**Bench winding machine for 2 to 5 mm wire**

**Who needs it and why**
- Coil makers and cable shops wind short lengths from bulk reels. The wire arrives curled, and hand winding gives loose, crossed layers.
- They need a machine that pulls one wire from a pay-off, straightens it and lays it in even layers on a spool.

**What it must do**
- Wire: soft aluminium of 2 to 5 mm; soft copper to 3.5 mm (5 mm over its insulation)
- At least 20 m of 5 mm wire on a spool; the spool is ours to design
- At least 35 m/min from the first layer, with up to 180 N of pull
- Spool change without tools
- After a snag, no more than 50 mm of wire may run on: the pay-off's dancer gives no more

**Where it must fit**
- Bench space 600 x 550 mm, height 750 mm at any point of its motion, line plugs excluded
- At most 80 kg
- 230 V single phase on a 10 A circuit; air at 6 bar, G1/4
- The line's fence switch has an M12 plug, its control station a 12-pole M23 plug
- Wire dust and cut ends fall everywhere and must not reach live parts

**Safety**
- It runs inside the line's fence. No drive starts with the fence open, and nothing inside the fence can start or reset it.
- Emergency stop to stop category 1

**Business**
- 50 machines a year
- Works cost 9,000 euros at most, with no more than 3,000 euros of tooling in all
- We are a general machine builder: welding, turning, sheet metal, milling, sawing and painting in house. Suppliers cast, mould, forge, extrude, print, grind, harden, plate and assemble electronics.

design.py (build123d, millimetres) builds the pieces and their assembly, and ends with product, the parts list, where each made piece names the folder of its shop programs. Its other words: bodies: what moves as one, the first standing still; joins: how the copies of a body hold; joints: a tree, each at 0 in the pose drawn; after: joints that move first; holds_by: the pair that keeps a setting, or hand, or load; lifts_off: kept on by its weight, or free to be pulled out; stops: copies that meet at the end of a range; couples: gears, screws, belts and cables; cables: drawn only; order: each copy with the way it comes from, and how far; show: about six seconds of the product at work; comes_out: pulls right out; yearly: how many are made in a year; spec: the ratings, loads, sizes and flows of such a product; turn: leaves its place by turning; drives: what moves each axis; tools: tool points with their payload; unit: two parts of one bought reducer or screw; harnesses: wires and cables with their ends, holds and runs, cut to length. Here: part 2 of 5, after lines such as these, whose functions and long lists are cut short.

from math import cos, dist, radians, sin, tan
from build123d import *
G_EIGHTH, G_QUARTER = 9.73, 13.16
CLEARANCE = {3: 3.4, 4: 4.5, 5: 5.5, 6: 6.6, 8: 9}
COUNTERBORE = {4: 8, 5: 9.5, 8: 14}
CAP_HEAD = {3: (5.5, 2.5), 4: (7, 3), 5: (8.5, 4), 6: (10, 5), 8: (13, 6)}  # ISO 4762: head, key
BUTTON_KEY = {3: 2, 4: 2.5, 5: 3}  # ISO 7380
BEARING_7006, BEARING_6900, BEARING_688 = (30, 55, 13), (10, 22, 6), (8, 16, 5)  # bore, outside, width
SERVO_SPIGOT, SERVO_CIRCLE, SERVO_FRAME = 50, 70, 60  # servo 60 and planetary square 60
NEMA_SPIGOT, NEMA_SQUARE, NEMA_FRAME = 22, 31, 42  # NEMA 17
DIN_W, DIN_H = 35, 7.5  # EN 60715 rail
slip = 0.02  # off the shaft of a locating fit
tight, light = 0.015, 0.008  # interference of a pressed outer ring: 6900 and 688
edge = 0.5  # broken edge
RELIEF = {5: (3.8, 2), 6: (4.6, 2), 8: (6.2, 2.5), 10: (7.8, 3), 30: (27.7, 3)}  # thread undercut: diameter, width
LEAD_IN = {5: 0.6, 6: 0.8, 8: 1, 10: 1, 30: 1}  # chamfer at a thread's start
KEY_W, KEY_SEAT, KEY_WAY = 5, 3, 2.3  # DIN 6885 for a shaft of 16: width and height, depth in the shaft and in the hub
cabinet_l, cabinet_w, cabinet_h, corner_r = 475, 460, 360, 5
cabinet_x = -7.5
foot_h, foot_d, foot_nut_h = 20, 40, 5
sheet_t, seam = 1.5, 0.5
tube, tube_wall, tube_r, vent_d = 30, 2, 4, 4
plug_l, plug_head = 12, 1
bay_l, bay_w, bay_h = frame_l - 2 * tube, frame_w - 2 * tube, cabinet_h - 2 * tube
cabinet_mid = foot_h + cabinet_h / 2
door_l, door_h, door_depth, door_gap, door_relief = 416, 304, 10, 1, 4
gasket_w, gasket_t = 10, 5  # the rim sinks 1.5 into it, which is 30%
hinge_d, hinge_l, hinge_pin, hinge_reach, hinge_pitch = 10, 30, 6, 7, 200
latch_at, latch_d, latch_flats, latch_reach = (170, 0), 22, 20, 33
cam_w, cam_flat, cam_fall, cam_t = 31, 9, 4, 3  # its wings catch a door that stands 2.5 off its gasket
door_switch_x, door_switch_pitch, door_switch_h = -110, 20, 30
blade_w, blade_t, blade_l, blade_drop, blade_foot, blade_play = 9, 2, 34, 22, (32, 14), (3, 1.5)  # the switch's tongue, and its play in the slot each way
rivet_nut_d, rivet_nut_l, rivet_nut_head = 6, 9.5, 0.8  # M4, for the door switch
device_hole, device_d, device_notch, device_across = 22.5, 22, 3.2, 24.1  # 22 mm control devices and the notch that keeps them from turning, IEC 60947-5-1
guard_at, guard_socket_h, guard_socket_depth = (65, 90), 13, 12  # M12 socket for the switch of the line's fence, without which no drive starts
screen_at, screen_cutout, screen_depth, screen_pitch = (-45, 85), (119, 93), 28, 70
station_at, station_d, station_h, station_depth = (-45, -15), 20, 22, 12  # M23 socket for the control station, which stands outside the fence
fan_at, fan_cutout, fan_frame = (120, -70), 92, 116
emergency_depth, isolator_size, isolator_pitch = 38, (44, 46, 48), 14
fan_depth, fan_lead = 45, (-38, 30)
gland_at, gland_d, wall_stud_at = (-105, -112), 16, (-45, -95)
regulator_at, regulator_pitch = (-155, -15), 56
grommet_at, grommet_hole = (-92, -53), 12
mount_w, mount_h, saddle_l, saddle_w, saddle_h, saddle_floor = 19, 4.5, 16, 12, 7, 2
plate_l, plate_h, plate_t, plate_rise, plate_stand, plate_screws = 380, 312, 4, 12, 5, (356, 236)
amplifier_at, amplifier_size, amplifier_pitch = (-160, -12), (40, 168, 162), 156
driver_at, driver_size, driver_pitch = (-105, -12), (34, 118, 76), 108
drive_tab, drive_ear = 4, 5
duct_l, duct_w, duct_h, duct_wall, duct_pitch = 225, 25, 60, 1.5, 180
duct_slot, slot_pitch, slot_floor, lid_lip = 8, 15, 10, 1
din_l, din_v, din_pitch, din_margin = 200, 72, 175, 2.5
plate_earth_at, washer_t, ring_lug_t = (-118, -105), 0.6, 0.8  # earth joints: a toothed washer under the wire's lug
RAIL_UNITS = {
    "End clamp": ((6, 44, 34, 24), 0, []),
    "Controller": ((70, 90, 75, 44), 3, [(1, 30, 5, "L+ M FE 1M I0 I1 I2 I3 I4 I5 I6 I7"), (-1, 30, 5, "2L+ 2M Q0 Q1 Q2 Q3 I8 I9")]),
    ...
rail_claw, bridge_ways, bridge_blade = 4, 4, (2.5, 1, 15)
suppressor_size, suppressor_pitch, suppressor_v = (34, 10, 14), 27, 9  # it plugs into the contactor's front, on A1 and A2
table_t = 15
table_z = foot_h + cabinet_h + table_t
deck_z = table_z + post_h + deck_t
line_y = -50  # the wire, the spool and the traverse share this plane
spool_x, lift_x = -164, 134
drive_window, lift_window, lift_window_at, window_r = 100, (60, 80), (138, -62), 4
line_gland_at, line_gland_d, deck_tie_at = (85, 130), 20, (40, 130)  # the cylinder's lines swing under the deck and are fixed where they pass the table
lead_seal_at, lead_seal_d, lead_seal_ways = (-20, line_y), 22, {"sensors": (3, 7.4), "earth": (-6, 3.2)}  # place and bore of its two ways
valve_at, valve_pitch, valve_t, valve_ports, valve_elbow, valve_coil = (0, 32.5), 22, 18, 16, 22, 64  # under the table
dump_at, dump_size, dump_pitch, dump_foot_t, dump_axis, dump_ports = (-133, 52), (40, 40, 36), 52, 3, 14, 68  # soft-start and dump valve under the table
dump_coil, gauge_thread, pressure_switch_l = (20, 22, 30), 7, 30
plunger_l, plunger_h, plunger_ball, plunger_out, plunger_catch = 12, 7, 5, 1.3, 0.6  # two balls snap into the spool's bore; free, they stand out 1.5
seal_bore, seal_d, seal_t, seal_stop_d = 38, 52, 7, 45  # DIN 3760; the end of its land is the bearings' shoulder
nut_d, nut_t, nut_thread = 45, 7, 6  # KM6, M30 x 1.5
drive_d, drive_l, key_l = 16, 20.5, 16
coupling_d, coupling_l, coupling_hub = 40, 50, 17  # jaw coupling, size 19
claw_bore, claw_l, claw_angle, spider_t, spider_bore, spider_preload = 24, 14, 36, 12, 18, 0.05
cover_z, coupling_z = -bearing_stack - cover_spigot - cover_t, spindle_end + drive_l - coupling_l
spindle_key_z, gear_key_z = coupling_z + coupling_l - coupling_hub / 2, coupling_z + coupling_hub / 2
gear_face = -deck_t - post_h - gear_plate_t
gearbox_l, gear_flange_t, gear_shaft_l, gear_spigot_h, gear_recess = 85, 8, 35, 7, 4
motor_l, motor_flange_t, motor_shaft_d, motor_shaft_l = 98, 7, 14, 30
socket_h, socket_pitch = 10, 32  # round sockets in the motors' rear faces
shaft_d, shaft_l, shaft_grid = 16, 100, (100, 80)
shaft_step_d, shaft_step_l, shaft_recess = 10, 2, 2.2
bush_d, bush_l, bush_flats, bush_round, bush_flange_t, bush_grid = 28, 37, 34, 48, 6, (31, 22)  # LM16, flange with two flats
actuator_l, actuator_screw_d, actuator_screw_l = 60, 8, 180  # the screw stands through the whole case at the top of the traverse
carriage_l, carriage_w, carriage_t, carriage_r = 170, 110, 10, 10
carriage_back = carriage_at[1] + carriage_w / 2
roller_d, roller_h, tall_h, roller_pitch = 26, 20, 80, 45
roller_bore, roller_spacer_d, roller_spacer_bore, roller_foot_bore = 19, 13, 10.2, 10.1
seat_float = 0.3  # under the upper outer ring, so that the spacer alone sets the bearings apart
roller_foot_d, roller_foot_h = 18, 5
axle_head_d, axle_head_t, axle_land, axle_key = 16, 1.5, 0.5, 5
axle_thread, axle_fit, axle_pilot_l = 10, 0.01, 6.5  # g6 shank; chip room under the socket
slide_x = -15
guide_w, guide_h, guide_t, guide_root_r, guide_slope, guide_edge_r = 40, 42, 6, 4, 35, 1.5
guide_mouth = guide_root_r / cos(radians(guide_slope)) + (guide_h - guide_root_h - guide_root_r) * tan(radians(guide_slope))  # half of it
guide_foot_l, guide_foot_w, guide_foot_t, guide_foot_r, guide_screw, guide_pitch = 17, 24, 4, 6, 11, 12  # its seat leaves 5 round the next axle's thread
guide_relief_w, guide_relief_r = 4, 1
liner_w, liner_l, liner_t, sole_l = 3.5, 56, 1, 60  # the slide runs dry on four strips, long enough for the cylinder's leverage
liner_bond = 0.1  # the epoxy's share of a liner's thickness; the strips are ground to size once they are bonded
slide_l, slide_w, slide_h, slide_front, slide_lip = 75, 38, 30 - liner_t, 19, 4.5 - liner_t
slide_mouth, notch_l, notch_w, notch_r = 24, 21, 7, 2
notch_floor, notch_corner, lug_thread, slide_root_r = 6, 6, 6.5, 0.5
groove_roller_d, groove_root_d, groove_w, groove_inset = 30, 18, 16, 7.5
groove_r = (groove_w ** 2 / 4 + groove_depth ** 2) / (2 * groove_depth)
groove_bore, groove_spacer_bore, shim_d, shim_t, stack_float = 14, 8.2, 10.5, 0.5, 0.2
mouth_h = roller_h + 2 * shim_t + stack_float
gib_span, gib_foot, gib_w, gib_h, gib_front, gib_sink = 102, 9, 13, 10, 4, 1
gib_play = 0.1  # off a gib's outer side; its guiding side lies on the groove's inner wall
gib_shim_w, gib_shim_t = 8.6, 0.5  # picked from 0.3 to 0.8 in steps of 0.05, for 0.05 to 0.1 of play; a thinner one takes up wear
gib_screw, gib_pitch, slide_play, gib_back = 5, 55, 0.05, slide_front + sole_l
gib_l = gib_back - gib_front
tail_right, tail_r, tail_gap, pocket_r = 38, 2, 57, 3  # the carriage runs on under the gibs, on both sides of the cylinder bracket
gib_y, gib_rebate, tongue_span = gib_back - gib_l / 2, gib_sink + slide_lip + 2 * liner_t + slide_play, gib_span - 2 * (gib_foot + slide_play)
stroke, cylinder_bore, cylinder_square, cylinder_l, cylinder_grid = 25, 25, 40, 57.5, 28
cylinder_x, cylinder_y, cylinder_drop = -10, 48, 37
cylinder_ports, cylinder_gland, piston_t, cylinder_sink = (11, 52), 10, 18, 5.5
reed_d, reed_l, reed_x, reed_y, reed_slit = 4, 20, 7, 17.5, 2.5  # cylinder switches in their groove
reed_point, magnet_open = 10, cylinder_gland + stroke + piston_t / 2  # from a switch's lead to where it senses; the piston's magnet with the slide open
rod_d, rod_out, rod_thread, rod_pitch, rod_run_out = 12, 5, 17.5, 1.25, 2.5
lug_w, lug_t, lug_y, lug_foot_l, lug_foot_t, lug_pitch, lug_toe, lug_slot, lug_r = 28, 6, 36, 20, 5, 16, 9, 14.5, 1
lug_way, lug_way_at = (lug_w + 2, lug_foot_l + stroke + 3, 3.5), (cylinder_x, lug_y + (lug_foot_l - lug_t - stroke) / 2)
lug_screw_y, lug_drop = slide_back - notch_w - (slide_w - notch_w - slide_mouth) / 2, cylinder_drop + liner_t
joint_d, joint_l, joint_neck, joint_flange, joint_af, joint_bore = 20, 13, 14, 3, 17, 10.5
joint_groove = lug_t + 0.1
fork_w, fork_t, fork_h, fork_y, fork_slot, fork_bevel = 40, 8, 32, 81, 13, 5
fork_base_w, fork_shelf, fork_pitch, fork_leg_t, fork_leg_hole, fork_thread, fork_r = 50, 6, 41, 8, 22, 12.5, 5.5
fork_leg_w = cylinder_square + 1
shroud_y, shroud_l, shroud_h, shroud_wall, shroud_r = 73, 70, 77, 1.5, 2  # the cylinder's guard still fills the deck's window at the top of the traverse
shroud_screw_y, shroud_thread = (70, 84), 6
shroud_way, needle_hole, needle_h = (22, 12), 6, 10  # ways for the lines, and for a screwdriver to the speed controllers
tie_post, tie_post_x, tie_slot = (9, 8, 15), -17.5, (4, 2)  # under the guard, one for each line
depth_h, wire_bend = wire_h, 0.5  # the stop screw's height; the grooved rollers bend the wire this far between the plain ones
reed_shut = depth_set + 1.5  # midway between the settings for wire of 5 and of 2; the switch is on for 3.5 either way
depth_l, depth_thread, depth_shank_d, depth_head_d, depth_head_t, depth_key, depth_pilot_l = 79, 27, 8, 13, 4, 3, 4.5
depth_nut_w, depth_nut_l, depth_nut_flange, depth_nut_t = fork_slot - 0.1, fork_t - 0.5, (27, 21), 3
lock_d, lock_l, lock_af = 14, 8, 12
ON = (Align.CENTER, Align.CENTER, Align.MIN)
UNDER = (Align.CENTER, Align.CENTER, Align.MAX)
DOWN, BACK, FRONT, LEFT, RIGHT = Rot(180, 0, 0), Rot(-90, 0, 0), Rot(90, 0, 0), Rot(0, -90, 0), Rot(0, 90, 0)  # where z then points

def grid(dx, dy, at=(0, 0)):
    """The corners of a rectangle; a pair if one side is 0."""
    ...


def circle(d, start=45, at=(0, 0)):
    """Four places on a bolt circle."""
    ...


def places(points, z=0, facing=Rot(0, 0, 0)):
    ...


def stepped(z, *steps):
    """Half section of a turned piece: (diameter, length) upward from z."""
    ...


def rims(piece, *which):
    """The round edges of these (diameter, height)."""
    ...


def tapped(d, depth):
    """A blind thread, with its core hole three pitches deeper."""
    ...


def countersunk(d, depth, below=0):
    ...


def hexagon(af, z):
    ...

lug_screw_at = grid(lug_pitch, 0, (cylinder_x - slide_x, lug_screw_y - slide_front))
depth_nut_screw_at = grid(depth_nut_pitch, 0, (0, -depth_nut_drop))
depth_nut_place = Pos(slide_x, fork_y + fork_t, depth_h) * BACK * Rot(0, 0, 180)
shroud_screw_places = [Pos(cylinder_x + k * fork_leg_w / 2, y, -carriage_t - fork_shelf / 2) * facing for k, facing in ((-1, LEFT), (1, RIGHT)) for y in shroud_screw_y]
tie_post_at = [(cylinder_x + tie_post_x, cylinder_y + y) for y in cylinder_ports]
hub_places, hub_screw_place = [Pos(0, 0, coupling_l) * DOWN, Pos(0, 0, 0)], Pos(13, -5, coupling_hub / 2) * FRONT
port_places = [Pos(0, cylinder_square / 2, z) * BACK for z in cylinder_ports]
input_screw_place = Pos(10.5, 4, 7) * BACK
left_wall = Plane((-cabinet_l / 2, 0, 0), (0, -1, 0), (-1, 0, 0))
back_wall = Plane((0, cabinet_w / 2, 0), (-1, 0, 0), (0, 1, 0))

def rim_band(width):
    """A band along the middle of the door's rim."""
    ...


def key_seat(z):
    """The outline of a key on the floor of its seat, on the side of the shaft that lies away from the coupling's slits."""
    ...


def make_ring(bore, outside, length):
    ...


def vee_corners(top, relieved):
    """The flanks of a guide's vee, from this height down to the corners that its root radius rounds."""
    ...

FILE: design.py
def make_guide(relieved):
    with BuildPart() as p:
        with BuildSketch(Plane.YZ) as plate:
            Rectangle(guide_w, guide_h, align=(Align.CENTER, Align.MIN))
            Polygon(*vee_corners(guide_h, relieved), align=None, mode=Mode.SUBTRACT)
            fillet(plate.vertices().filter_by_position(Axis.Y, 1, guide_h - 1), guide_root_r)
        extrude(amount=guide_t)
        vee = p.edges().filter_by(lambda e: abs(e.center().Y) < guide_mouth and 1 < e.center().Z < guide_h - 1)
        fillet(vee - vee.filter_by(Axis.X), guide_edge_r)  # the wire meets no edge
        with BuildSketch() as foot:
            Rectangle(guide_foot_l, guide_foot_w, align=(Align.MIN, Align.CENTER))
            fillet(foot.vertices().group_by(Axis.X)[-1], guide_foot_r)
        extrude(amount=guide_foot_t)
        with BuildSketch(Plane.XZ):
            with Locations((guide_t - guide_relief_r, guide_foot_t)):
                RectangleRounded(guide_foot_l, guide_relief_w, guide_relief_r, align=(Align.MIN, Align.MIN))
        extrude(amount=guide_w / 2, both=True, mode=Mode.SUBTRACT)  # a rounded relief clears the carriage's edge
        with Locations(places(grid(0, guide_pitch, (guide_screw, 0)), 0, DOWN)):
            countersunk(4, guide_foot_t)
    return p.part


def make_wire_guide():
    return make_guide(relieved=False)


def make_exit_guide():  # catches a slack wire; the running wire doesn't touch it
    return make_guide(relieved=True)


def make_roller(height):
    seat, width = BEARING_6900[1] - tight, BEARING_6900[2]  # housing seat 6900, N7
    with BuildPart() as p:
        Cylinder(roller_d / 2, height, align=ON)
        revolve(stepped(0, (seat, width), (roller_bore, height - 2 * width - seat_float), (seat, width + seat_float)), mode=Mode.SUBTRACT)
        chamfer(rims(p, *[(d, z) for d in (roller_d, seat) for z in (0, height)]), 0.3)
    return p.part


def make_plain_roller():
    return make_roller(roller_h)


def make_tall_roller():
    return make_roller(tall_h)


def make_short_spacer():
    return make_ring(roller_spacer_bore, roller_spacer_d, roller_h - 2 * BEARING_6900[2])


def make_tall_spacer():
    return make_ring(roller_spacer_bore, roller_spacer_d, tall_h - 2 * BEARING_6900[2])


def make_roller_foot():
    with BuildPart() as p:
        revolve(stepped(0, (roller_foot_d, roller_foot_h - axle_land), (roller_spacer_d, axle_land)))
        Hole(roller_foot_bore / 2)
    return p.part


def make_axle(height):
    """A flat-headed M10 screw whose land clamps the inner rings only."""
    d, top = BEARING_6900[0], roller_foot_h + height + axle_land + axle_head_t
    with BuildPart() as p:
        revolve(stepped(-axle_thread, (d, axle_thread), RELIEF[d], (d - axle_fit, roller_foot_h + height - RELIEF[d][1]), (roller_spacer_d, axle_land), (axle_head_d, axle_head_t)))
        chamfer(rims(p, (d, -axle_thread)), LEAD_IN[d])
        chamfer(rims(p, (axle_head_d, top)), 0.3)
        with Locations((0, 0, top)):
            Hole(axle_key / 2, axle_pilot_l)
        extrude(hexagon(axle_key, top), -axle_key, mode=Mode.SUBTRACT)
    return p.part


def make_short_axle():
    return make_axle(roller_h)


def make_tall_axle():
    return make_axle(tall_h)


def make_groove_roller():
    seat, width = BEARING_688[1] - light, BEARING_688[2]  # housing seat 688, M6
    with BuildPart() as p:
        with BuildSketch(Plane.XZ):
            Rectangle(groove_roller_d / 2, roller_h, align=(Align.MIN, Align.MIN))
            with Locations((groove_root_d / 2 + groove_r, roller_h / 2)):
                Circle(groove_r, mode=Mode.SUBTRACT)
        revolve()
        revolve(stepped(0, (seat, width), (groove_bore, roller_h - 2 * width - seat_float), (seat, width + seat_float)), mode=Mode.SUBTRACT)
        chamfer(rims(p, *[(d, z) for d in (groove_roller_d, seat) for z in (0, roller_h)]), 0.3)
    return p.part


def make_groove_spacer():
    return make_ring(groove_spacer_bore, shim_d, roller_h - 2 * BEARING_688[2])


def make_slide():
    front = (Align.CENTER, Align.MIN, Align.MIN)
    with BuildPart() as p:
        Box(tongue_span, sole_l, slide_lip, align=front)  # the sole's edges are the tongues under the gibs
        Box(slide_l, slide_w, slide_h, align=front)
        with Locations((0, 0, slide_lip)):
            Box(slide_l, slide_mouth, mouth_h, align=front, mode=Mode.SUBTRACT)
        fillet([p.edges().sort_by_distance((0, slide_mouth, z))[0] for z in (slide_lip, slide_lip + mouth_h)]
               + [p.edges().sort_by_distance((x, y, slide_lip))[0] for x, y in [(0, slide_w), *grid(slide_l, 0, (0, slide_w - 1))]], slide_root_r)
        with BuildPart(mode=Mode.SUBTRACT) as notch:
            with BuildSketch(Plane.XZ.offset(-slide_w)):
                with Locations((0, slide_h)):
                    RectangleRounded(notch_l, 2 * (slide_h - notch_floor), notch_corner)
            extrude(amount=notch_w)
            fillet(notch.edges().group_by(Axis.Y)[0], notch_r)
        with Locations(grid(roller_pitch, 0, (0, groove_inset))):
            Hole((BEARING_688[0] - slip) / 2)
        with Locations(Pos(0, slide_w, depth_h - liner_t) * BACK):
            Hole(CLEARANCE[depth_shank_d] / 2)  # way for the depth screw
        with Locations(places(lug_screw_at, 0, DOWN)):
            tapped(4, lug_thread)
    return p.part


def make_slide_liner():
    with BuildPart() as p:
        Box(liner_w, liner_l, liner_t - liner_bond, align=ON)
    return p.part


def make_gib():
    with BuildPart() as p:
        with BuildSketch(Plane.XZ) as section:
            Polygon((gib_play, 0), (gib_foot, 0), (gib_foot, gib_rebate), (gib_w, gib_rebate), (gib_w, gib_h), (gib_play, gib_h), align=None)
            fillet(section.vertices().sort_by_distance((gib_foot, gib_rebate))[0], slide_root_r)
        extrude(amount=gib_l / 2, both=True)
        with Locations(places(grid(0, gib_pitch, (gib_screw, 0)), gib_h)):
            countersunk(4, gib_h)
    return p.part


def make_gib_shim():
    with BuildPart() as p:
        with Locations((gib_foot / 2, 0)):
            Box(gib_shim_w, gib_l, gib_shim_t, align=UNDER)
        with Locations(grid(0, gib_pitch, (gib_screw, 0))):
            Hole(CLEARANCE[4] / 2)
    return p.part


def make_drive_lug():  # reaches from the slide through the carriage and forks the floating joint
    with BuildPart() as p:
        with BuildSketch(Plane.XZ):
            Rectangle(lug_w, lug_drop + lug_toe, align=(Align.CENTER, Align.MAX))
            with Locations((0, -lug_drop - lug_toe)):
                SlotCenterToCenter(2 * lug_toe, lug_slot, rotation=90, mode=Mode.SUBTRACT)
        extrude(amount=lug_t / 2, both=True)
        with Locations((0, (lug_foot_l - lug_t) / 2)):
            Box(lug_w, lug_foot_l, lug_foot_t, align=UNDER)
        fillet(p.edges().filter_by(Axis.X).sort_by_distance((0, lug_t / 2, -lug_foot_t))[0], lug_r)
        with Locations(grid(lug_pitch, 0, (0, lug_screw_y - lug_y))):
            Hole(CLEARANCE[4] / 2)
    return p.part


def make_floating_joint():  # tightened against the rod's shoulder
    with BuildPart() as p:
        revolve(stepped(0, (joint_d, joint_flange), (joint_neck, joint_groove), (joint_d, joint_l - joint_flange - joint_groove)))
        chamfer(rims(p, (joint_d, 0), (joint_d, joint_l)), edge)
        Box(2 * joint_d, joint_af, joint_l, align=ON, mode=Mode.INTERSECT)
        Hole(10 / 2)  # rod end M10 x 1.25
        with Locations((0, 0, joint_l)):
            Hole(joint_bore / 2, rod_run_out)
    return p.part


def make_cylinder_bracket():
    """The fork holds the depth screw; the leg under the carriage carries the cylinder."""
    back, shelf, leg = fork_y + fork_t, -carriage_t - fork_shelf, cylinder_y - fork_leg_t
    toe = -cylinder_drop - cylinder_square / 2
    with BuildPart() as p:
        with BuildSketch(Plane.XZ.offset(-back)) as fork:
            with Locations((slide_x, 0)):
                Rectangle(fork_w, fork_h, align=(Align.CENTER, Align.MIN))
            chamfer(fork.vertices().group_by(Axis.Y)[-1], fork_bevel)
            with Locations((slide_x, fork_h)):
                SlotCenterToCenter(2 * (fork_h - depth_h), fork_slot, rotation=90, mode=Mode.SUBTRACT)
            with Locations((cylinder_x, 0)):
                Rectangle(fork_base_w, carriage_t, align=(Align.CENTER, Align.MAX))
            fillet(fork.vertices().sort_by_distance((slide_x + fork_w / 2, 0))[0], fork_r)
        extrude(amount=fork_t)
        with Locations((cylinder_x, (carriage_back + back) / 2)):
            Box(fork_base_w, back - carriage_back, carriage_t, align=UNDER)
        with BuildSketch(Plane.YZ.offset(cylinder_x)):
            Polygon((leg, -carriage_t), (leg, toe), (cylinder_y, toe), (cylinder_y, shelf), (back, shelf), (back, -carriage_t), align=None)
        extrude(amount=fork_leg_w / 2, both=True)
        with Locations(places(grid(fork_pitch, 0, (cylinder_x, back)), -carriage_t / 2, BACK)):
            Hole(CLEARANCE[5] / 2)
        with Locations(Pos(cylinder_x, cylinder_y, -cylinder_drop) * BACK):
            Hole(fork_leg_hole / 2)
            with Locations(grid(cylinder_grid, cylinder_grid)):
                Hole(5 / 2)  # M5
        with Locations(depth_nut_place), Locations(depth_nut_screw_at):
            Hole(3 / 2, fork_t)  # M3
        with Locations(shroud_screw_places):
            tapped(3, shroud_thread)
    return p.part


def make_cylinder_guard():  # a smooth sleeve, so that no finger gets between the cylinder and the edge of the deck's window
    middle, floor = (cylinder_x, shroud_y), -carriage_t - shroud_h
    with BuildPart() as p:
        with BuildSketch(Plane.XY.offset(floor)):
            with Locations(middle):
                RectangleRounded(fork_leg_w + 2 * shroud_wall, shroud_l, shroud_r)
            with Locations([(cylinder_x, y) for _, y in tie_post_at]):
                RectangleRounded(*shroud_way, window_r, mode=Mode.SUBTRACT)
        extrude(amount=shroud_h)
        with Locations((*middle, floor + shroud_wall)):
            Box(fork_leg_w, shroud_l - 2 * shroud_wall, shroud_h, align=ON, mode=Mode.SUBTRACT)
        with Locations((cylinder_x, cylinder_y - fork_leg_t, -cylinder_drop - lug_toe - 2 * shroud_wall)):
            Box(lug_way[0], fork_leg_t, shroud_h, align=ON, mode=Mode.SUBTRACT)  # way for the drive lug
        with Locations(places(tie_post_at, floor - tie_post[2])):
            Box(*tie_post, align=ON)
            with Locations((0, 0, tie_slot[1])):
                Box(tie_slot[0], tie_post[1], tie_slot[1], align=ON, mode=Mode.SUBTRACT)
        with Locations(shroud_screw_places):
            Hole(CLEARANCE[3] / 2, shroud_wall)
        with Locations([Pos(cylinder_x - fork_leg_w / 2, y, -cylinder_drop - cylinder_square / 2 - needle_h) * LEFT for _, y in tie_post_at]):
            Hole(needle_hole / 2, shroud_wall)
    return p.part


def make_depth_nut():  # keyed in the fork's slot, and screwed to its back
    with BuildPart() as p:
        with BuildSketch():
            with Locations((0, depth_nut_w / 2)):
                RectangleRounded(*depth_nut_flange, pocket_r, align=(Align.CENTER, Align.MAX))
        extrude(amount=depth_nut_t)
        with BuildSketch():
            Circle(depth_nut_w / 2)
            Rectangle(depth_nut_w, depth_nut_w / 2, align=(Align.CENTER, Align.MIN))
        extrude(amount=-depth_nut_l)
        Hole(6 / 2)  # M6
        with Locations(depth_nut_screw_at):
            Hole(CLEARANCE[3] / 2)
    return p.part


def make_depth_screw():  # M6; the slide stops on its head, which lies between the grooved rollers, away from fingers
    with BuildPart() as p:
        revolve(stepped(-depth_l, (6, depth_thread), RELIEF[6], (depth_shank_d, depth_l - depth_thread - RELIEF[6][1]), (depth_head_d, depth_head_t)))
        chamfer(rims(p, (6, -depth_l)), LEAD_IN[6])
        chamfer(rims(p, (depth_head_d, 0), (depth_head_d, depth_head_t)), edge)
        with Locations((0, 0, -depth_l)):
            Hole(depth_key / 2, depth_pilot_l)
        extrude(hexagon(depth_key, -depth_l), depth_key, mode=Mode.SUBTRACT)
    return p.part


def make_lock_sleeve():  # jams the depth screw against its nut
    with BuildPart() as p:
        Cylinder(lock_d / 2, lock_l, align=ON)
        chamfer(p.edges().filter_by(GeomType.CIRCLE), edge)
        Hole(6 / 2)  # M6
        with Locations(places(grid(lock_d, 0), lock_l)):
            Box(lock_d - lock_af, lock_d, lock_l / 2, align=UNDER, mode=Mode.SUBTRACT)
    return p.part


# ---------------------------------------------------------------- bought: fasteners and bearings
def make_cap_screw(d, length):
    head, key = CAP_HEAD[d]
    with BuildPart() as p:
        revolve(stepped(-length, (d, length), (head, d)))
        chamfer(rims(p, (d, -length), (head, d)), d / 10)
        extrude(hexagon(key, d), -0.55 * d, mode=Mode.SUBTRACT)
    return p.part


def make_button_screw(d, length):
    head, high = 1.9 * d, 0.55 * d
    with BuildPart() as p:
        revolve(stepped(-length, (d, length), (head, high)))
        fillet(rims(p, (head, high)), 0.85 * high)
        extrude(hexagon(BUTTON_KEY[d], high), -0.6 * high, mode=Mode.SUBTRACT)
    return p.part


def make_countersunk_screw(d, length):
    with BuildPart() as p:
        Cylinder(d / 2, length, align=UNDER)
        Cone(d / 2, 1.12 * d, 0.62 * d, align=UNDER)
        extrude(hexagon(BUTTON_KEY[d], 0), -0.45 * d, mode=Mode.SUBTRACT)
    return p.part


def make_set_screw(d, length):
    with BuildPart() as p:
        Cylinder(d / 2, length, align=UNDER)
        chamfer(rims(p, (d, -length)), d / 10)
        extrude(hexagon(d / 2, 0), -0.65 * d, mode=Mode.SUBTRACT)
    return p.part


def make_ball_plunger():  # its spring isn't drawn
    with BuildPart() as p:
        Cylinder(8 / 2, plunger_l, align=UNDER)
        chamfer(p.edges().filter_by(GeomType.CIRCLE), 0.8)
        Box(8, 1.2, 1, align=UNDER, mode=Mode.SUBTRACT)  # for a forked driver
        with Locations((0, 0, plunger_out - plunger_ball / 2)):
            Sphere(plunger_ball / 2)
    return p.part


def make_pin(d, length):
    with BuildPart() as p:
        Cylinder(d / 2, length, align=ON)
        chamfer(p.edges().filter_by(GeomType.CIRCLE), d / 10)
    return p.part


def make_stud(d, length):
    with BuildPart() as p:
        Cylinder(d / 2, length, align=ON)
        chamfer(rims(p, (d, length)), d / 10)
    return p.part


def make_nut(d, af, high):
    with BuildPart() as p:
        Cylinder(0.6 * af, high, align=ON)
        chamfer(p.edges().filter_by(GeomType.CIRCLE), min(af / 10, high / 3))
        extrude(hexagon(af, 0), high, mode=Mode.INTERSECT)
        Hole(d / 2)
    return p.part


def make_rivet_nut():  # without the bulge that setting raises behind the wall
    with BuildPart() as p:
        revolve(stepped(0, (9, rivet_nut_head), (rivet_nut_d, rivet_nut_l)))
        Hole(4 / 2)
    return p.part


def make_toothed_washer(d):  # DIN 6798 A, pressed flat
    with BuildPart() as p:
        with BuildSketch():
            Circle(d)
            Circle((d + 0.3) / 2, mode=Mode.SUBTRACT)
            with PolarLocations(d, 11):
                Rectangle(d / 2, 0.6, mode=Mode.SUBTRACT)
        extrude(amount=washer_t)
    return p.part


def make_inner_ring(bore, outside, width):
    with BuildPart() as p:
        add(make_ring(bore, bore + 0.32 * (outside - bore), width))
        chamfer(rims(p, (bore, 0), (bore, width)), 0.3)
    return p.part


def make_outer_ring(bore, outside, width):
    land, balls = outside - 0.3 * (outside - bore), bore + 0.32 * (outside - bore) + 0.06
    with BuildPart() as p:
        Cylinder(outside / 2, width, align=ON)
        revolve(stepped(0, (land, 0.3), (balls, width - 0.6), (land, 0.3)), mode=Mode.SUBTRACT)
        chamfer(rims(p, (outside, 0), (outside, width)), 0.3)
    return p.part


def make_bearing_nut():
    with BuildPart() as p:
        Cylinder(nut_d / 2, nut_t, align=ON)
        chamfer(rims(p, (nut_d, nut_t)), 3)
        Hole(BEARING_7006[0] / 2)
        with PolarLocations(nut_d / 2, 4):
            Box(4, 5, nut_t, align=ON, mode=Mode.SUBTRACT)
    return p.part


def make_shaft_seal():
    with BuildPart() as p:
        add(make_ring(seal_bore, seal_d, seal_t))
        add(make_ring(seal_bore + 3, seal_d - 3, seal_t - 2), mode=Mode.SUBTRACT)
    return p.part


# ---------------------------------------------------------------- bought: drives and guides
def clamp_slit(d, jaw, length):
    """A hub's slit and the screw hole across it, from the seat of the screw's head."""
    Cylinder(COUNTERBORE[d] / 2, 4 * d, align=ON, mode=Mode.SUBTRACT)
    Cylinder(CLEARANCE[d] / 2, jaw, align=UNDER, mode=Mode.SUBTRACT)
    Hole(d / 2)
    with Locations((0, 0, -jaw)):
        Box(4 * d, length, 1.5, mode=Mode.SUBTRACT)


def round_socket(d, high):
    """An M8 or M12 socket, from its mouth."""
    Cylinder(d / 2, high, align=UNDER)
    Hole(0.35 * d, 0.75 * d)
    with Locations((0, 0, -high)):
        Cylinder(d / 2 + 2, 1, align=ON)


motor_socket, encoder_socket = places(grid(0, socket_pitch), -motor_l - socket_h, DOWN)
actuator_socket, brake_lead = Pos(-9, 9, -actuator_l - socket_h) * DOWN, Pos(10, -10, -actuator_l - 2) * DOWN
reed_screw_at = (0, reed_l - 6)
reed_places = [Pos(reed_x, reed_y, z) * BACK * Rot(0, 0, a) for z, a in ((magnet_open - reed_shut - reed_point, 180), (magnet_open + reed_point, 0))]  # shut, and open


def make_key():
    with BuildPart() as p:
        extrude(key_seat(0), KEY_W)
    return p.part


def claws(count, less=0):
    """The jaws of the coupling, so much thinner on each flank."""
    spread = coupling_d * tan(radians(claw_angle / 2))
    with BuildSketch() as jaws:
        with PolarLocations(less / sin(radians(claw_angle / 2)), count, 30):
            Polygon((0, 0), (coupling_d, -spread), (coupling_d, spread), align=None)
        Circle(coupling_d / 2, mode=Mode.INTERSECT)
        Circle(claw_bore / 2, mode=Mode.SUBTRACT)
    return jaws.sketch


def make_coupling_hub():
    with BuildPart() as p:
        add(make_ring(drive_d, coupling_d, coupling_hub))
        extrude(claws(3), coupling_hub + claw_l)
        Box(drive_d / 2 + KEY_WAY, KEY_W, coupling_hub, align=(Align.MAX, Align.CENTER, Align.MIN), mode=Mode.SUBTRACT)
        with Locations(hub_screw_place):
            clamp_slit(5, 5, coupling_hub + 2)
    return p.part


def make_coupling_spider():
    with BuildPart() as p:
        add(make_ring(spider_bore, coupling_d - 1, spider_t))
        extrude(claws(6, spider_preload), spider_t, mode=Mode.SUBTRACT)
    return p.part


def make_gearbox_case():
    with BuildPart() as p:
        revolve(stepped(-gearbox_l, (SERVO_FRAME - 2, gearbox_l), (SERVO_SPIGOT - slip, gear_spigot_h)))
        for z, length in ((-gear_flange_t, gear_flange_t), (-gearbox_l, 24)):
            with BuildSketch(Plane.XY.offset(z)):
                RectangleRounded(SERVO_FRAME, SERVO_FRAME, 5)
            extrude(amount=length)
        revolve(stepped(-gearbox_l, (SERVO_SPIGOT, gear_recess), (38, 16), (30.1, 20), (40.1, 35), (drive_d + 0.1, gear_shaft_l)), mode=Mode.SUBTRACT)
        with Locations(Pos(0, 0, gear_recess - gearbox_l) * input_screw_place):
            Cylinder(4.5, SERVO_FRAME, align=ON, mode=Mode.SUBTRACT)  # reaches the clamp screw
        with Locations(circle(SERVO_CIRCLE)):
            Hole(CLEARANCE[5] / 2, gear_flange_t)
        with Locations(places(circle(SERVO_CIRCLE), -gearbox_l)):
            Hole(5 / 2, 12)
    return p.part


def make_gearbox_output():
    with BuildPart() as p:
        revolve(stepped(-44.5, (40, 34.4), (drive_d, 10.1 + gear_shaft_l)))
        chamfer(rims(p, (drive_d, gear_shaft_l)), edge)
        extrude(key_seat(gear_key_z - gear_face), KEY_W, mode=Mode.SUBTRACT)
    return p.part


def make_gearbox_input():
    with BuildPart() as p:
        add(make_ring(motor_shaft_d, 30, 36))
        with Locations(input_screw_place):
            clamp_slit(4, 4, 36)
    return p.part


def make_motor_case():
    with BuildPart() as p:
        with BuildSketch():
            RectangleRounded(SERVO_FRAME, SERVO_FRAME, 5)
        extrude(amount=-motor_l)
        with BuildSketch(Plane.XY.offset(-motor_flange_t)):
            with Locations(grid(SERVO_FRAME, SERVO_FRAME)):
                RectangleRounded(21, 21, 5)
        extrude(amount=-motor_l, mode=Mode.SUBTRACT)
        Cylinder((SERVO_SPIGOT - slip) / 2, 3, align=ON)
        revolve(stepped(-70, (30.2, 55), (motor_shaft_d + 0.1, 18)), mode=Mode.SUBTRACT)
        with Locations(circle(SERVO_CIRCLE)):
            Hole(CLEARANCE[5] / 2, motor_flange_t)
        with Locations(motor_socket, encoder_socket):
            round_socket(12, socket_h)
    return p.part


def make_motor_shaft():
    with BuildPart() as p:
        revolve(stepped(-69.9, (30, 54.8), (motor_shaft_d, 15.1 + motor_shaft_l)))
        chamfer(rims(p, (motor_shaft_d, motor_shaft_l)), edge)
    return p.part


def make_actuator_case():
    with BuildPart() as p:
        Box(NEMA_FRAME, NEMA_FRAME, actuator_l, align=UNDER)
        chamfer(p.edges().filter_by(Axis.Z), 1.5)
        Cylinder((NEMA_SPIGOT - slip) / 2, 2, align=ON)
        Hole((actuator_screw_d + 0.1) / 2)
        with Locations(grid(NEMA_SQUARE, NEMA_SQUARE)):
            Hole(3 / 2, 5)
        with Locations(actuator_socket):
            round_socket(8, socket_h)
        with Locations(brake_lead):
            Cylinder(3, 2, align=UNDER)
    return p.part


def make_actuator_screw():
    with BuildPart() as p:
        revolve(stepped(-actuator_screw_l, (actuator_screw_d, actuator_screw_l - 12), (12, 12)))
        Hole(4 / 2, 8)
    return p.part


def make_ball_bushing(length):
    with BuildPart() as p:
        with BuildSketch():
            Circle(bush_round / 2)
            Rectangle(bush_round + 1, bush_flats, mode=Mode.INTERSECT)
        extrude(amount=bush_flange_t)
        Cylinder((bush_d - slip) / 2, length - bush_flange_t, align=UNDER)
        Hole(shaft_d / 2)
        with Locations(places(grid(*bush_grid), bush_flange_t)):
            CounterBoreHole(CLEARANCE[4] / 2, 7.5 / 2, 4, bush_flange_t)
    return p.part


def make_guide_shaft(length):
    with BuildPart() as p:
        revolve(stepped(-length, (shaft_d - slip, length), (shaft_step_d - slip, shaft_step_l)))  # rod LM16
        chamfer(rims(p, (shaft_d - slip, -length)), edge)
        with Locations((0, 0, shaft_step_l)):
            tapped(5, 12)
    return p.part


def make_cylinder_body():
    with BuildPart() as p:
        with BuildSketch():
            RectangleRounded(cylinder_square, cylinder_square, 4)
        extrude(amount=cylinder_l)
        revolve(stepped(0, (rod_d + 0.1, cylinder_gland), (cylinder_bore, stroke + piston_t), (cylinder_bore - 4, 1)), mode=Mode.SUBTRACT)
        with Locations(places(grid(cylinder_grid, cylinder_grid), cylinder_l)):
            CounterBoreHole(CLEARANCE[5] / 2, 9 / 2, cylinder_sink)
        with Locations(port_places):
            Hole(5 / 2, 4.5)  # M5 ports
            Hole(2.5 / 2, 11)
        with Locations(grid(2 * reed_x, 0, (0, reed_y))):
            Hole(reed_d / 2)  # switch grooves
            Box(reed_slit, reed_d, cylinder_l, align=(Align.CENTER, Align.MIN, Align.MIN), mode=Mode.SUBTRACT)
    return p.part


def make_cylinder_switch():
    """Its lead leaves square to the groove."""
    with BuildPart() as p:
        with Locations(Pos(0, -3, 0) * BACK):
            Cylinder(reed_d / 2, reed_l, align=ON)
        Box(reed_slit - 0.1, 6, 6, align=ON)
        with Locations(reed_screw_at):
            Hole(2 / 2)  # M2
    return p.part


def make_cylinder_rod():
    with BuildPart() as p:
        revolve(stepped(-rod_out - rod_thread, (10, rod_thread), (rod_d, rod_out + cylinder_gland + stroke), (cylinder_bore - 0.1, piston_t)))
    return p.part


def make_speed_controller():
    with BuildPart() as p:
        revolve(stepped(-3.5, (5, 3.5), (7, 5), (9.5, 15)))
        extrude(hexagon(8, 0), 4)
        with Locations(Pos(0, 0, needle_h) * LEFT):
            Cylinder(2.5, 12, align=ON)  # needle knob
        revolve(stepped(-3.5, (2, 9.5), (4, 14)), mode=Mode.SUBTRACT)
    return p.part


# ---------------------------------------------------------------- bought: cabinet fittings
def pin_row(place, pitch, names):
    """Where the wires enter a row of terminals; z points out of them."""
    names = names.split()
    return {name: place * Pos((k - (len(names) - 1) / 2) * pitch, 0) for k, name in enumerate(names)}


def entries(pins, d):
    with Locations(list(pins.values())):
        Hole(d / 2, 8)


def rail_rows(name):
    (_, height, _, _), _, rows = RAIL_UNITS[name]
    return [pin_row(Pos(0, side * height / 2, z) * (BACK if side > 0 else FRONT), pitch, names) for side, z, pitch, names in rows]


def sockets(faces):
    """The wells that take the plugs."""
    for place, kind in faces.values():
        with Locations(place):
            Box(*SOCKETS[kind], align=UNDER, mode=Mode.SUBTRACT)


SOCKETS = {"RJ45": (12, 7, 13), "D-sub 9": (18, 10, 6), "pluggable 3.81 2": (9, 8, 6), "pluggable 3.81 4": (16.5, 8, 6), "pluggable 3.81 6": (24, 8, 6),
           "pluggable 5.08 3": (16, 9, 8), "pluggable 5.08 4": (21, 9, 8)}
amplifier_end, driver_end = amplifier_pitch / 2 - drive_ear, driver_pitch / 2 - drive_ear
amplifier_sockets = {"mains": (Pos(4, -amplifier_end, 22) * FRONT, "pluggable 5.08 3"), "motor": (Pos(4, -amplifier_end, 126) * FRONT, "pluggable 5.08 4"),
                     "logic": (Pos(4, amplifier_end, 38) * BACK, "pluggable 3.81 6"), "bus": (Pos(4, amplifier_end, 80) * BACK, "RJ45"),
                     "encoder": (Pos(4, -55, amplifier_size[2]) * Rot(0, 0, 90), "D-sub 9")}
driver_sockets = {"supply": (Pos(4, driver_end, 30) * BACK, "pluggable 3.81 4"), "bus out": (Pos(4, driver_end, 62) * BACK, "RJ45"),
                  "motor": (Pos(4, -15, driver_size[2]) * Rot(0, 0, 90), "pluggable 3.81 4"), "bus in": (Pos(4, 35, driver_size[2]), "RJ45")}
controller_sockets = {name: (Pos(x, -10, RAIL_UNITS["Controller"][0][2] - rail_claw), "RJ45") for name, x in (("bus", -22), ("panel", 22))}
screen_sockets = {"supply": (Pos(-36, -30, -screen_depth) * DOWN, "pluggable 3.81 2"), "link": (Pos(36, -10, -screen_depth) * DOWN, "RJ45")}
station_poles = [*[(6.5 * cos(radians(a)), 6.5 * sin(radians(a))) for a in range(110, 470, 40)], *[(2.5 * cos(radians(a)), 2.5 * sin(radians(a))) for a in (150, 270, 30)]]
station_pins = {str(k): at for k, at in enumerate(places(station_poles, -station_depth, DOWN), 1)}
emergency_pins = pin_row(Pos(0, 0, -emergency_depth) * DOWN, 4, "11 12 21 22")
door_switch_pins = pin_row(Pos(0, -40, -door_switch_h / 2) * FRONT, 5, "11 12 21 22")
line_pins, load_pins = [pin_row(Pos(0, k * isolator_size[1] / 2, -30) * facing, isolator_pitch, names) for k, facing, names in ((-1, FRONT, "1 3"), (1, BACK, "2 4"))]
fan_outlet = Pos(fan_lead[0], fan_cutout / 2, -fan_lead[1]) * BACK


def make_foot():
    with BuildPart() as p:
        revolve(stepped(0, (foot_d, 8), (10, 34)))
        chamfer(rims(p, (foot_d, 8)), 3)
        extrude(hexagon(14, 8), 4)
    return p.part


def make_tube_plug():
    bore = tube - 2 * tube_wall
    with BuildPart() as p:
        with BuildSketch():
            RectangleRounded(tube, tube, tube_r)
        extrude(amount=-plug_head)
        Box(bore - 3, bore - 3, plug_l, align=ON)
        with BuildSketch(*[Plane.XY.offset(z) for z in range(3, plug_l, 3)]):
            RectangleRounded(bore, bore, tube_r - tube_wall)
        extrude(amount=1)  # ribs, as the tube squeezes them
        Box(bore - 7, bore - 7, plug_l, align=ON, mode=Mode.SUBTRACT)
    return p.part


def make_hinge_half(pin):
    way = -1 if pin else 1
    with BuildPart() as p:
        with BuildSketch():
            Circle(hinge_d / 2)
            Polygon((0, -4), (hinge_reach, -2), (hinge_reach, 2), (0, 4), align=None)
        extrude(amount=way * hinge_l)
        if pin:
            Cylinder((hinge_pin - 0.1) / 2, hinge_l / 2, align=ON)
        else:
            Hole(hinge_pin / 2, hinge_l / 2 + 1)
    return p.part


def make_door_gasket():
    with BuildPart() as p:
        extrude(rim_band(gasket_w), -gasket_t)
    return p.part

latch_grip = door_depth + door_gap + sheet_t


def make_latch_housing():
    with BuildPart() as p:
        with BuildSketch():
            Circle(latch_d / 2)
            Rectangle(latch_d, latch_flats, mode=Mode.INTERSECT)
        extrude(amount=0.1 - latch_grip)
        Cone(14, 12, 4, align=ON)
        revolve(stepped(-latch_grip, (10.1, latch_grip - 2), (16, 6)), mode=Mode.SUBTRACT)
    return p.part


def make_latch_insert():
    with BuildPart() as p:
        revolve(stepped(-latch_grip, (10, latch_grip - 2), (15.8, 1)))
        Box(7, 7, 8)  # for the cabinet key
        with Locations(Pos(0, 0, -latch_grip - 3) * DOWN):
            Box(7, 7, 3, align=UNDER)
            Hole(4 / 2, 10)
    return p.part


def make_latch_cam():
    wing = [(-cam_w / 2, -cam_fall), (-cam_flat / 2, 0), (cam_flat / 2, 0), (cam_w / 2, -cam_fall)]
    with BuildPart() as p:
        with BuildSketch():
            with Locations((latch_reach / 2 - 5, 0)):
                RectangleRounded(latch_reach + 10, cam_w, 5)
            Rectangle(7, 7, mode=Mode.SUBTRACT)
        extrude(amount=-cam_t - cam_fall)
        with BuildSketch(Plane.YZ):
            Polygon(*[(y, z - cam_t) for y, z in wing], *wing[::-1], align=None)  # its bent wings draw the door onto the gasket
        extrude(amount=latch_reach, both=True, mode=Mode.INTERSECT)
    return p.part


def make_door_switch():
    with BuildPart() as p:
        with Locations((0, -15)):
            Box(30, 50, door_switch_h, align=UNDER)
        with Locations((0, 0, -blade_drop)):
            Box(blade_w + 2 * blade_play[0], 24, blade_t + 2 * blade_play[1], mode=Mode.SUBTRACT)  # the contacts are closed with the tongue in; it forces them open as it leaves
        with Locations(grid(door_switch_pitch, 0)):
            Hole(4.3 / 2)
        entries(door_switch_pins, 3)
    return p.part


def make_switch_tongue():
    with BuildPart() as p:
        Box(*blade_foot, blade_t, align=ON)
        with Locations((0, (blade_foot[1] - blade_t) / 2)):
            Box(blade_w, blade_t, blade_l, align=ON)
            with Locations((0, 0, blade_l - 6)):
                Box(4, blade_t, 6, mode=Mode.SUBTRACT)  # it hooks the switch's cam
        with Locations(grid(door_switch_pitch, 0)):
            Hole(CLEARANCE[4] / 2)
    return p.part


def make_filter(depth):
    """A louvred filter that clips into the wall; the deep one holds the fan."""
    with BuildPart() as p:
        with BuildSketch():
            RectangleRounded(fan_frame, fan_frame, 5)
        extrude(amount=6)
        Box(fan_cutout, fan_cutout, depth, align=UNDER)
        Cylinder(fan_cutout / 2 - 4, depth, align=UNDER, mode=Mode.SUBTRACT)
        with GridLocations(0, 9, 1, 9):
            Box(fan_cutout - 8, 4.5, 6, align=ON, mode=Mode.SUBTRACT)
        if depth > 25:
            with Locations((0, 0, -depth)):
                Cylinder(17, 25, align=ON)
                with GridLocations(0, 8, 1, 9):
                    Box(fan_cutout, 2, 2, align=ON)  # finger guard
    return p.part


def make_touch_panel():
    with BuildPart() as p:
        with BuildSketch():
            RectangleRounded(128, 102, 4)
        extrude(amount=6)
        Box(screen_cutout[0] - 0.5, screen_cutout[1] - 0.5, screen_depth, align=UNDER)
        with Locations((0, 4, 6)):
            Box(96, 56, 1, align=UNDER, mode=Mode.SUBTRACT)
        with Locations(places(grid(0, screen_pitch), -screen_depth)):
            Hole(4 / 2, 8)
        sockets(screen_sockets)
    return p.part


def make_panel_yoke():
    with BuildPart() as p:
        Box(24, screen_cutout[1] + 4 + 2 * sheet_t, screen_depth, align=ON)
        Box(24, screen_cutout[1] + 4, screen_depth - sheet_t, align=ON, mode=Mode.SUBTRACT)
        with Locations(grid(0, screen_pitch)):
            Hole(CLEARANCE[4] / 2)
    return p.part


def device_key(depth):
    """The nose that lies in the notch of a 22 mm hole."""
    Box(device_notch - 0.4, device_across - device_hole / 2 - 0.3, depth - 0.2, align=(Align.CENTER, Align.MIN, Align.MAX))


def make_emergency_stop():
    with BuildPart() as p:
        revolve(stepped(-emergency_depth, (19, emergency_depth - 16), (device_d, 16), (29, 10), (20, 8), (40, 12)))
        fillet(rims(p, (40, 30)), 6)
        device_key(sheet_t + 1)
        entries(emergency_pins, 3)
    return p.part


def make_emergency_plate():
    with BuildPart() as p:
        add(make_ring(device_hole, 60, 1))
        Box(device_notch, device_across - device_hole / 2, 1, align=(Align.CENTER, Align.MIN, Align.MIN), mode=Mode.SUBTRACT)
    return p.part


def make_guard_socket():  # M12 female, A-coded
    with BuildPart() as p:
        revolve(stepped(-guard_socket_depth, (gland_d, guard_socket_depth), (15, guard_socket_h)))
        extrude(hexagon(19, 0), 3)
        with Locations((0, 0, guard_socket_h)):
            Hole(12 / 2, 9)
            Cylinder(8 / 2, 9, align=UNDER)
            with Locations(circle(5)):
                Hole(1 / 2, 8)
            with Locations((0, 8 / 2)):
                Box(1.6, 2, 9, align=UNDER, mode=Mode.SUBTRACT)
    return p.part


def make_station_socket():  # M23 signal socket, 12 poles
    with BuildPart() as p:
        revolve(stepped(-station_depth, (station_d, station_depth), (23, station_h)))
        extrude(hexagon(25, 0), 4)
        with Locations((0, 0, station_h)):
            Hole(20 / 2, 12)
            Cylinder(16.5 / 2, 12, align=UNDER)
            with Locations(station_poles):
                Hole(1 / 2, 8)
            with Locations((0, 16.5 / 2)):
                Box(1.6, 2, 12, align=UNDER, mode=Mode.SUBTRACT)
    return p.part


def make_isolator_handle():
    with BuildPart() as p:
        with BuildSketch():
            RectangleRounded(48, 48, 4)
        extrude(amount=4)
        revolve(stepped(-12, (device_d, 16), (40, 8)))
        device_key(sheet_t)
        with Locations((0, 0, 12)):
            Box(10, 38, 14, align=ON)
        with Locations(Pos(0, 10, 19) * RIGHT):
            Hole(3)  # for a padlock
    return p.part


def make_isolator_body():
    with BuildPart() as p:
        Box(*isolator_size, align=UNDER)
        chamfer(p.edges().filter_by(Axis.Z), 5)
        Hole(device_d / 2, 12)
        entries(line_pins | load_pins, 5)
        with Locations(places(grid(isolator_pitch, isolator_size[1] - 10), -isolator_size[2], DOWN)):
            Hole(3, 10)  # clamp screws
    return p.part


def make_gland():
    with BuildPart() as p:
        revolve(stepped(-8, (gland_d, 8), (15.2, 5.5), (21.2, 19.5)))
        chamfer(rims(p, (21.2, 25)), 3)
        extrude(hexagon(19, 0), 3.5)
        Hole(4)
    return p.part


def make_line_gland():  # the four holes of its insert are drawn as one
    with BuildPart() as p:
        revolve(stepped(-9, (line_gland_d, 9), (19, 6), (25, 19)))
        chamfer(rims(p, (25, 25)), 3)
        extrude(hexagon(24, 0), 4)
        revolve(stepped(-9, (14, 18), (8.6, 8), (13, 8)), mode=Mode.SUBTRACT)
    return p.part


def make_grommet():
    with BuildPart() as p:
        revolve(stepped(-sheet_t - 2, (grommet_hole + 3, 2), (grommet_hole, sheet_t), (grommet_hole + 5, 2)))
        Hole(3.5)
    return p.part


def make_lead_seal():
    with BuildPart() as p:
        revolve(stepped(-8, *2 * [(lead_seal_d, 1.5), (lead_seal_d + 0.8, 1.5)], (lead_seal_d, 2), (lead_seal_d + 4, 1.5)))  # two ribs grip the hole
        for x, d in lead_seal_ways.values():
            with Locations((x, 0)):
                Hole(d / 2)
    return p.part


air_inlet, air_outlet = Pos(-46, -38, 26) * LEFT, Pos(34, -38, 26) * RIGHT
valve_inlet, valve_leads = Pos(0, -30, valve_t / 2) * FRONT, places(grid(2 * (valve_coil - 8), 0, (0, 11)), valve_t / 2 + 2, BACK)
valve_outlets = places(grid(valve_ports, 0, (0, valve_elbow)), valve_t / 2 + 20)
valve_bore, valve_way = 3, [(0, -16), (0, 7), (-valve_ports / 2, 7), (-valve_ports / 2, valve_elbow + 0.5)]
dump_inlet, dump_outlet = Pos(-dump_ports / 2, 0, dump_axis) * LEFT, Pos(dump_ports / 2, 0, dump_axis) * RIGHT
dump_pilot, gauge_port = places(grid(dump_coil[0], 0), dump_size[2])
dump_lead = dump_pilot * Pos(0, -dump_coil[1] / 2, dump_coil[2] / 2) * FRONT


def make_air_unit():
    """Shut-off valve, filter and regulator with gauge, on their bracket."""
    with BuildPart() as p:
        Box(regulator_pitch + 14, 16, 2, align=ON)
        with Locations((0, -14, 0)):
            Box(40, 12, 2, align=ON)
        with Locations((0, -38, 0)):
            Box(40, 36, 46, align=ON)
            Cylinder(14, 58, align=ON)  # gauge
        with Locations(Pos(0, -38, 26) * BACK):
            Cylinder(14, 52, align=ON)  # knob
            Cylinder(17, 72, align=UNDER)  # bowl
            Cylinder(4, 84, align=UNDER)  # drain
        with Locations(Pos(0, -38, 26) * RIGHT):
            Cylinder(7, 34, align=ON)  # push-in 6
            Cylinder(12, 46, align=UNDER)  # sleeve valve
            Hole(2)
        with Locations(air_outlet):
            Hole(3, 16)
        with Locations(air_inlet):
            Hole(G_QUARTER / 2, 12.5)  # G1/4 port
        with Locations(grid(regulator_pitch, 0)):
            Hole(CLEARANCE[5] / 2, 2)
    return p.part


def make_valve():
    with BuildPart() as p:
        Box(56, 27, valve_t, align=ON)
        with Locations(grid(2 * (valve_coil - 18), 0)):
            Box(36, 22, valve_t + 4, align=ON)  # coils
        with Locations(valve_inlet):
            with GridLocations(15, 0, 3, 1):
                Cylinder(5.5, 17, align=UNDER)  # push-in 6 between two silencers
            Hole(3, 15)
        with Locations(places(grid(valve_ports, 0), valve_t / 2, BACK)):
            Cylinder(4.5, valve_elbow, align=ON)
        with Locations(valve_outlets):
            Cylinder(5, 25, align=UNDER)  # push-in elbows 4
            Hole(2, 15)
            Hole(valve_bore / 2, 21)
        with BuildSketch(Plane.XY.offset(valve_t / 2)):
            for a, b in zip(valve_way, valve_way[1:]):
                SlotCenterPoint(((a[0] + b[0]) / 2, (a[1] + b[1]) / 2), b, valve_bore)
        extrude(amount=valve_bore / 2, both=True, mode=Mode.SUBTRACT)
        with Locations(grid(valve_pitch, 0)):
            Hole(CLEARANCE[3] / 2)
    return p.part


def make_dump_valve():
    """Switched on, it fills the cylinder slowly; without current it shuts the supply and vents its outlet."""
    with BuildPart() as p:
        Box(dump_size[0], dump_pitch + 12, dump_foot_t, align=ON)
        Box(*dump_size, align=ON)
        with Locations(dump_pilot):
            Box(*dump_coil, align=ON)
        with Locations(Pos(12, dump_size[1] / 2, 24) * BACK):
            Cylinder(6, 16, align=ON)  # silencer
        with Locations(dump_inlet):
            Cylinder(7, dump_ports, align=UNDER)  # push-in 6 at both ends
            Hole(2)
        with Locations(dump_inlet, dump_outlet):
            Hole(3, 15)
        with Locations(gauge_port):
            Cylinder(G_EIGHTH / 2, gauge_thread + 1, align=UNDER, mode=Mode.SUBTRACT)  # G1/8 port on the outlet's side
            Hole(valve_bore / 2, dump_size[2] - dump_axis)
        with Locations(grid(0, dump_pitch)):
            Hole(CLEARANCE[4] / 2)
    return p.part


def make_pressure_switch():
    with BuildPart() as p:
        revolve(stepped(-gauge_thread, (G_EIGHTH, gauge_thread), (13.5, pressure_switch_l)))
        extrude(hexagon(14, 0), 12)
        with Locations((0, 0, -gauge_thread)):
            Hole(valve_bore / 2, gauge_thread)
    return p.part


def make_drive_unit(width, height, depth, pitch, faces):
    """A book-shaped drive: finned on one side, a tab at each end."""
    body = pitch - 2 * drive_ear
    with BuildPart() as p:
        Box(width, height, drive_tab, align=ON)
        Box(width, body, depth, align=ON)
        with Locations([(-width / 2, 0, z) for z in range(12, depth - 12, 8)]):
            Box(14, body, 4, mode=Mode.SUBTRACT)
        sockets(faces)
        with Locations(grid(0, pitch)):
            Hole(CLEARANCE[4] / 2)
    return p.part


def make_din_rail():
    with BuildPart() as p:
        with BuildSketch(Plane.YZ):
            with Locations((0, DIN_H)):
                Rectangle(27, DIN_H, align=(Align.CENTER, Align.MAX))
                Rectangle(DIN_W, 1, align=(Align.CENTER, Align.MAX))
                Rectangle(25, DIN_H - 1, align=(Align.CENTER, Align.MAX), mode=Mode.SUBTRACT)
        extrude(amount=din_l / 2, both=True)
        with Locations(grid(din_pitch, 0)):
            Hole(CLEARANCE[4] / 2)
    return p.part


def make_rail_unit(name):
    """A unit that clips on the DIN rail; the clamp screws of its terminals lie in the two shoulders."""
    (width, height, depth, shoulder), entry, _ = RAIL_UNITS[name]
    with BuildPart() as p:
        with BuildSketch(Plane.YZ):
            with Locations((0, -rail_claw)):
                Rectangle(height, shoulder, align=(Align.CENTER, Align.MIN))
                Rectangle(height / 2, depth, align=(Align.CENTER, Align.MIN))
            Rectangle(DIN_W, 1, align=(Align.CENTER, Align.MAX), mode=Mode.SUBTRACT)
            Polygon((-DIN_W / 2, -rail_claw), (DIN_W / 2, -rail_claw), (DIN_W / 2 - 0.5, -1), (0.5 - DIN_W / 2, -1), align=None, mode=Mode.SUBTRACT)
        extrude(amount=width / 2, both=True)
        for pins in rail_rows(name):
            entries(pins, entry)
            with Locations([((at * Pos(0, 0, -5)).position.X, (at * Pos(0, 0, -5)).position.Y, shoulder - rail_claw) for at in pins.values()]):
                Hole(entry / 2, 4)
    return p.part


def face_of(name):
    return Pos(0, 0, RAIL_UNITS[name][0][2] - rail_claw)


def make_controller():
    with BuildPart() as p:
        add(make_rail_unit("Controller"))
        sockets(controller_sockets)
    return p.part


def make_power_supply():
    with BuildPart() as p:
        add(make_rail_unit("Power supply"))
        with Locations(face_of("Power supply") * Pos(0, 0, -11)), GridLocations(5, 45, 12, 2):
            Box(2, 4, 14, mode=Mode.SUBTRACT)  # vents
    return p.part


def make_breaker():
    with BuildPart() as p:
        add(make_rail_unit("Breaker"))
        with Locations(face_of("Breaker") * Rot(-30, 0, 0)):
            Box(30, 6, 18)  # toggle
    return p.part


def make_contactor():
    with BuildPart() as p:
        add(make_rail_unit("Contactor"))
        with Locations(face_of("Contactor")), Locations(grid(suppressor_pitch, 0, (0, suppressor_v))):
            Box(bridge_blade[0], bridge_blade[1] - 2 * slip, bridge_blade[2] + 1, align=UNDER, mode=Mode.SUBTRACT)  # the coil's two jaws pinch the suppressor's blades
    return p.part


def make_coil_suppressor():
    with BuildPart() as p:
        Box(*suppressor_size, align=ON)
        with Locations(grid(suppressor_pitch, 0)):
            Box(*bridge_blade, align=UNDER)
    return p.part


terminal_w = RAIL_UNITS["Terminal"][0][0]


def make_terminal():
    with BuildPart() as p:
        add(make_rail_unit("Terminal"))
        with Locations(face_of("Terminal")):
            Box(bridge_blade[0], bridge_blade[1] - 2 * slip, bridge_blade[2] + 1, align=UNDER, mode=Mode.SUBTRACT)  # the shaft pinches the bridge's blade
    return p.part


def make_terminal_bridge():
    with BuildPart() as p:
        Box(bridge_ways * terminal_w - 1, 3, 4, align=ON)
        with GridLocations(terminal_w, 0, bridge_ways, 1):
            Box(*bridge_blade, align=UNDER)
    return p.part


def make_duct(length, pitch, branches=()):
    """Slotted on both sides; where another duct branches off, its fingers are broken out."""
    with BuildPart() as p:
        Box(length, duct_w, duct_h, align=ON)
        with Locations((0, 0, duct_wall)):
            Box(length, duct_w - 2 * duct_wall, duct_h, align=ON, mode=Mode.SUBTRACT)
        with Locations((0, 0, slot_floor)):
            with GridLocations(slot_pitch, 0, 2 * int((length / slot_pitch - 1) / 2) + 1, 1):
                Box(duct_slot, duct_w, duct_h, align=ON, mode=Mode.SUBTRACT)
            for x in branches:
                with Locations((x, -duct_w / 2)):
                    Box(duct_w + 2 * lid_lip, duct_w, duct_h, align=ON, mode=Mode.SUBTRACT)
        with Locations(grid(pitch, 0)):
            Hole(CLEARANCE[4] / 2)
    return p.part


def make_duct_lid(length):
    with BuildPart() as p:
        Box(length, duct_w + 2 * lid_lip, 5, align=UNDER)
        with Locations((0, 0, -duct_wall)):
            Box(length, duct_w, 5, align=UNDER, mode=Mode.SUBTRACT)
    return p.part


def make_tie_mount():
    with BuildPart() as p:
        Box(mount_w, mount_w, 1.5, align=ON)
        Box(9, 9, mount_h, align=ON)
        with Locations((0, 0, 1.5)):
            Box(4.5, 9, 1.8, align=ON, mode=Mode.SUBTRACT)
    return p.part


def make_tie_saddle():
    with BuildPart() as p:
        Box(saddle_w, saddle_l, saddle_h, align=ON)
        with Locations((0, 0, saddle_h - 2.7)):
            Box(5, saddle_l, 1.5, align=ON, mode=Mode.SUBTRACT)
        with Locations((0, 0, saddle_h)):
            CounterBoreHole(CLEARANCE[4] / 2, COUNTERBORE[4] / 2, saddle_h - saddle_floor)
    return p.part


# ---------------------------------------------------------------- places of the modules
CABINET = Pos(cabinet_x, 0, cabinet_mid)
WALL = CABINET * left_wall.location
INSIDE = Pos(0, 0, -sheet_t) * Rot(0, 180, 0)  # the far face of a sheet
DOOR = CABINET * back_wall.location * Pos(0, 0, door_gap + door_depth)
PLATE = CABINET * back_wall.location * Pos(0, plate_rise, plate_stand - (cabinet_w + bay_w) / 2)
FLOOR = Pos(0, 0, cabinet_mid - bay_h / 2 + sheet_t)
VALVE = Pos(*valve_at, table_z - table_t) * Rot(0, 0, 90) * DOWN
DUMP = Pos(*dump_at, table_z - table_t) * DOWN
DECK = Pos(0, 0, deck_z)
SPOOL = Pos(spool_x, line_y, deck_z)
COUPLING = SPOOL * Pos(0, 0, coupling_z)
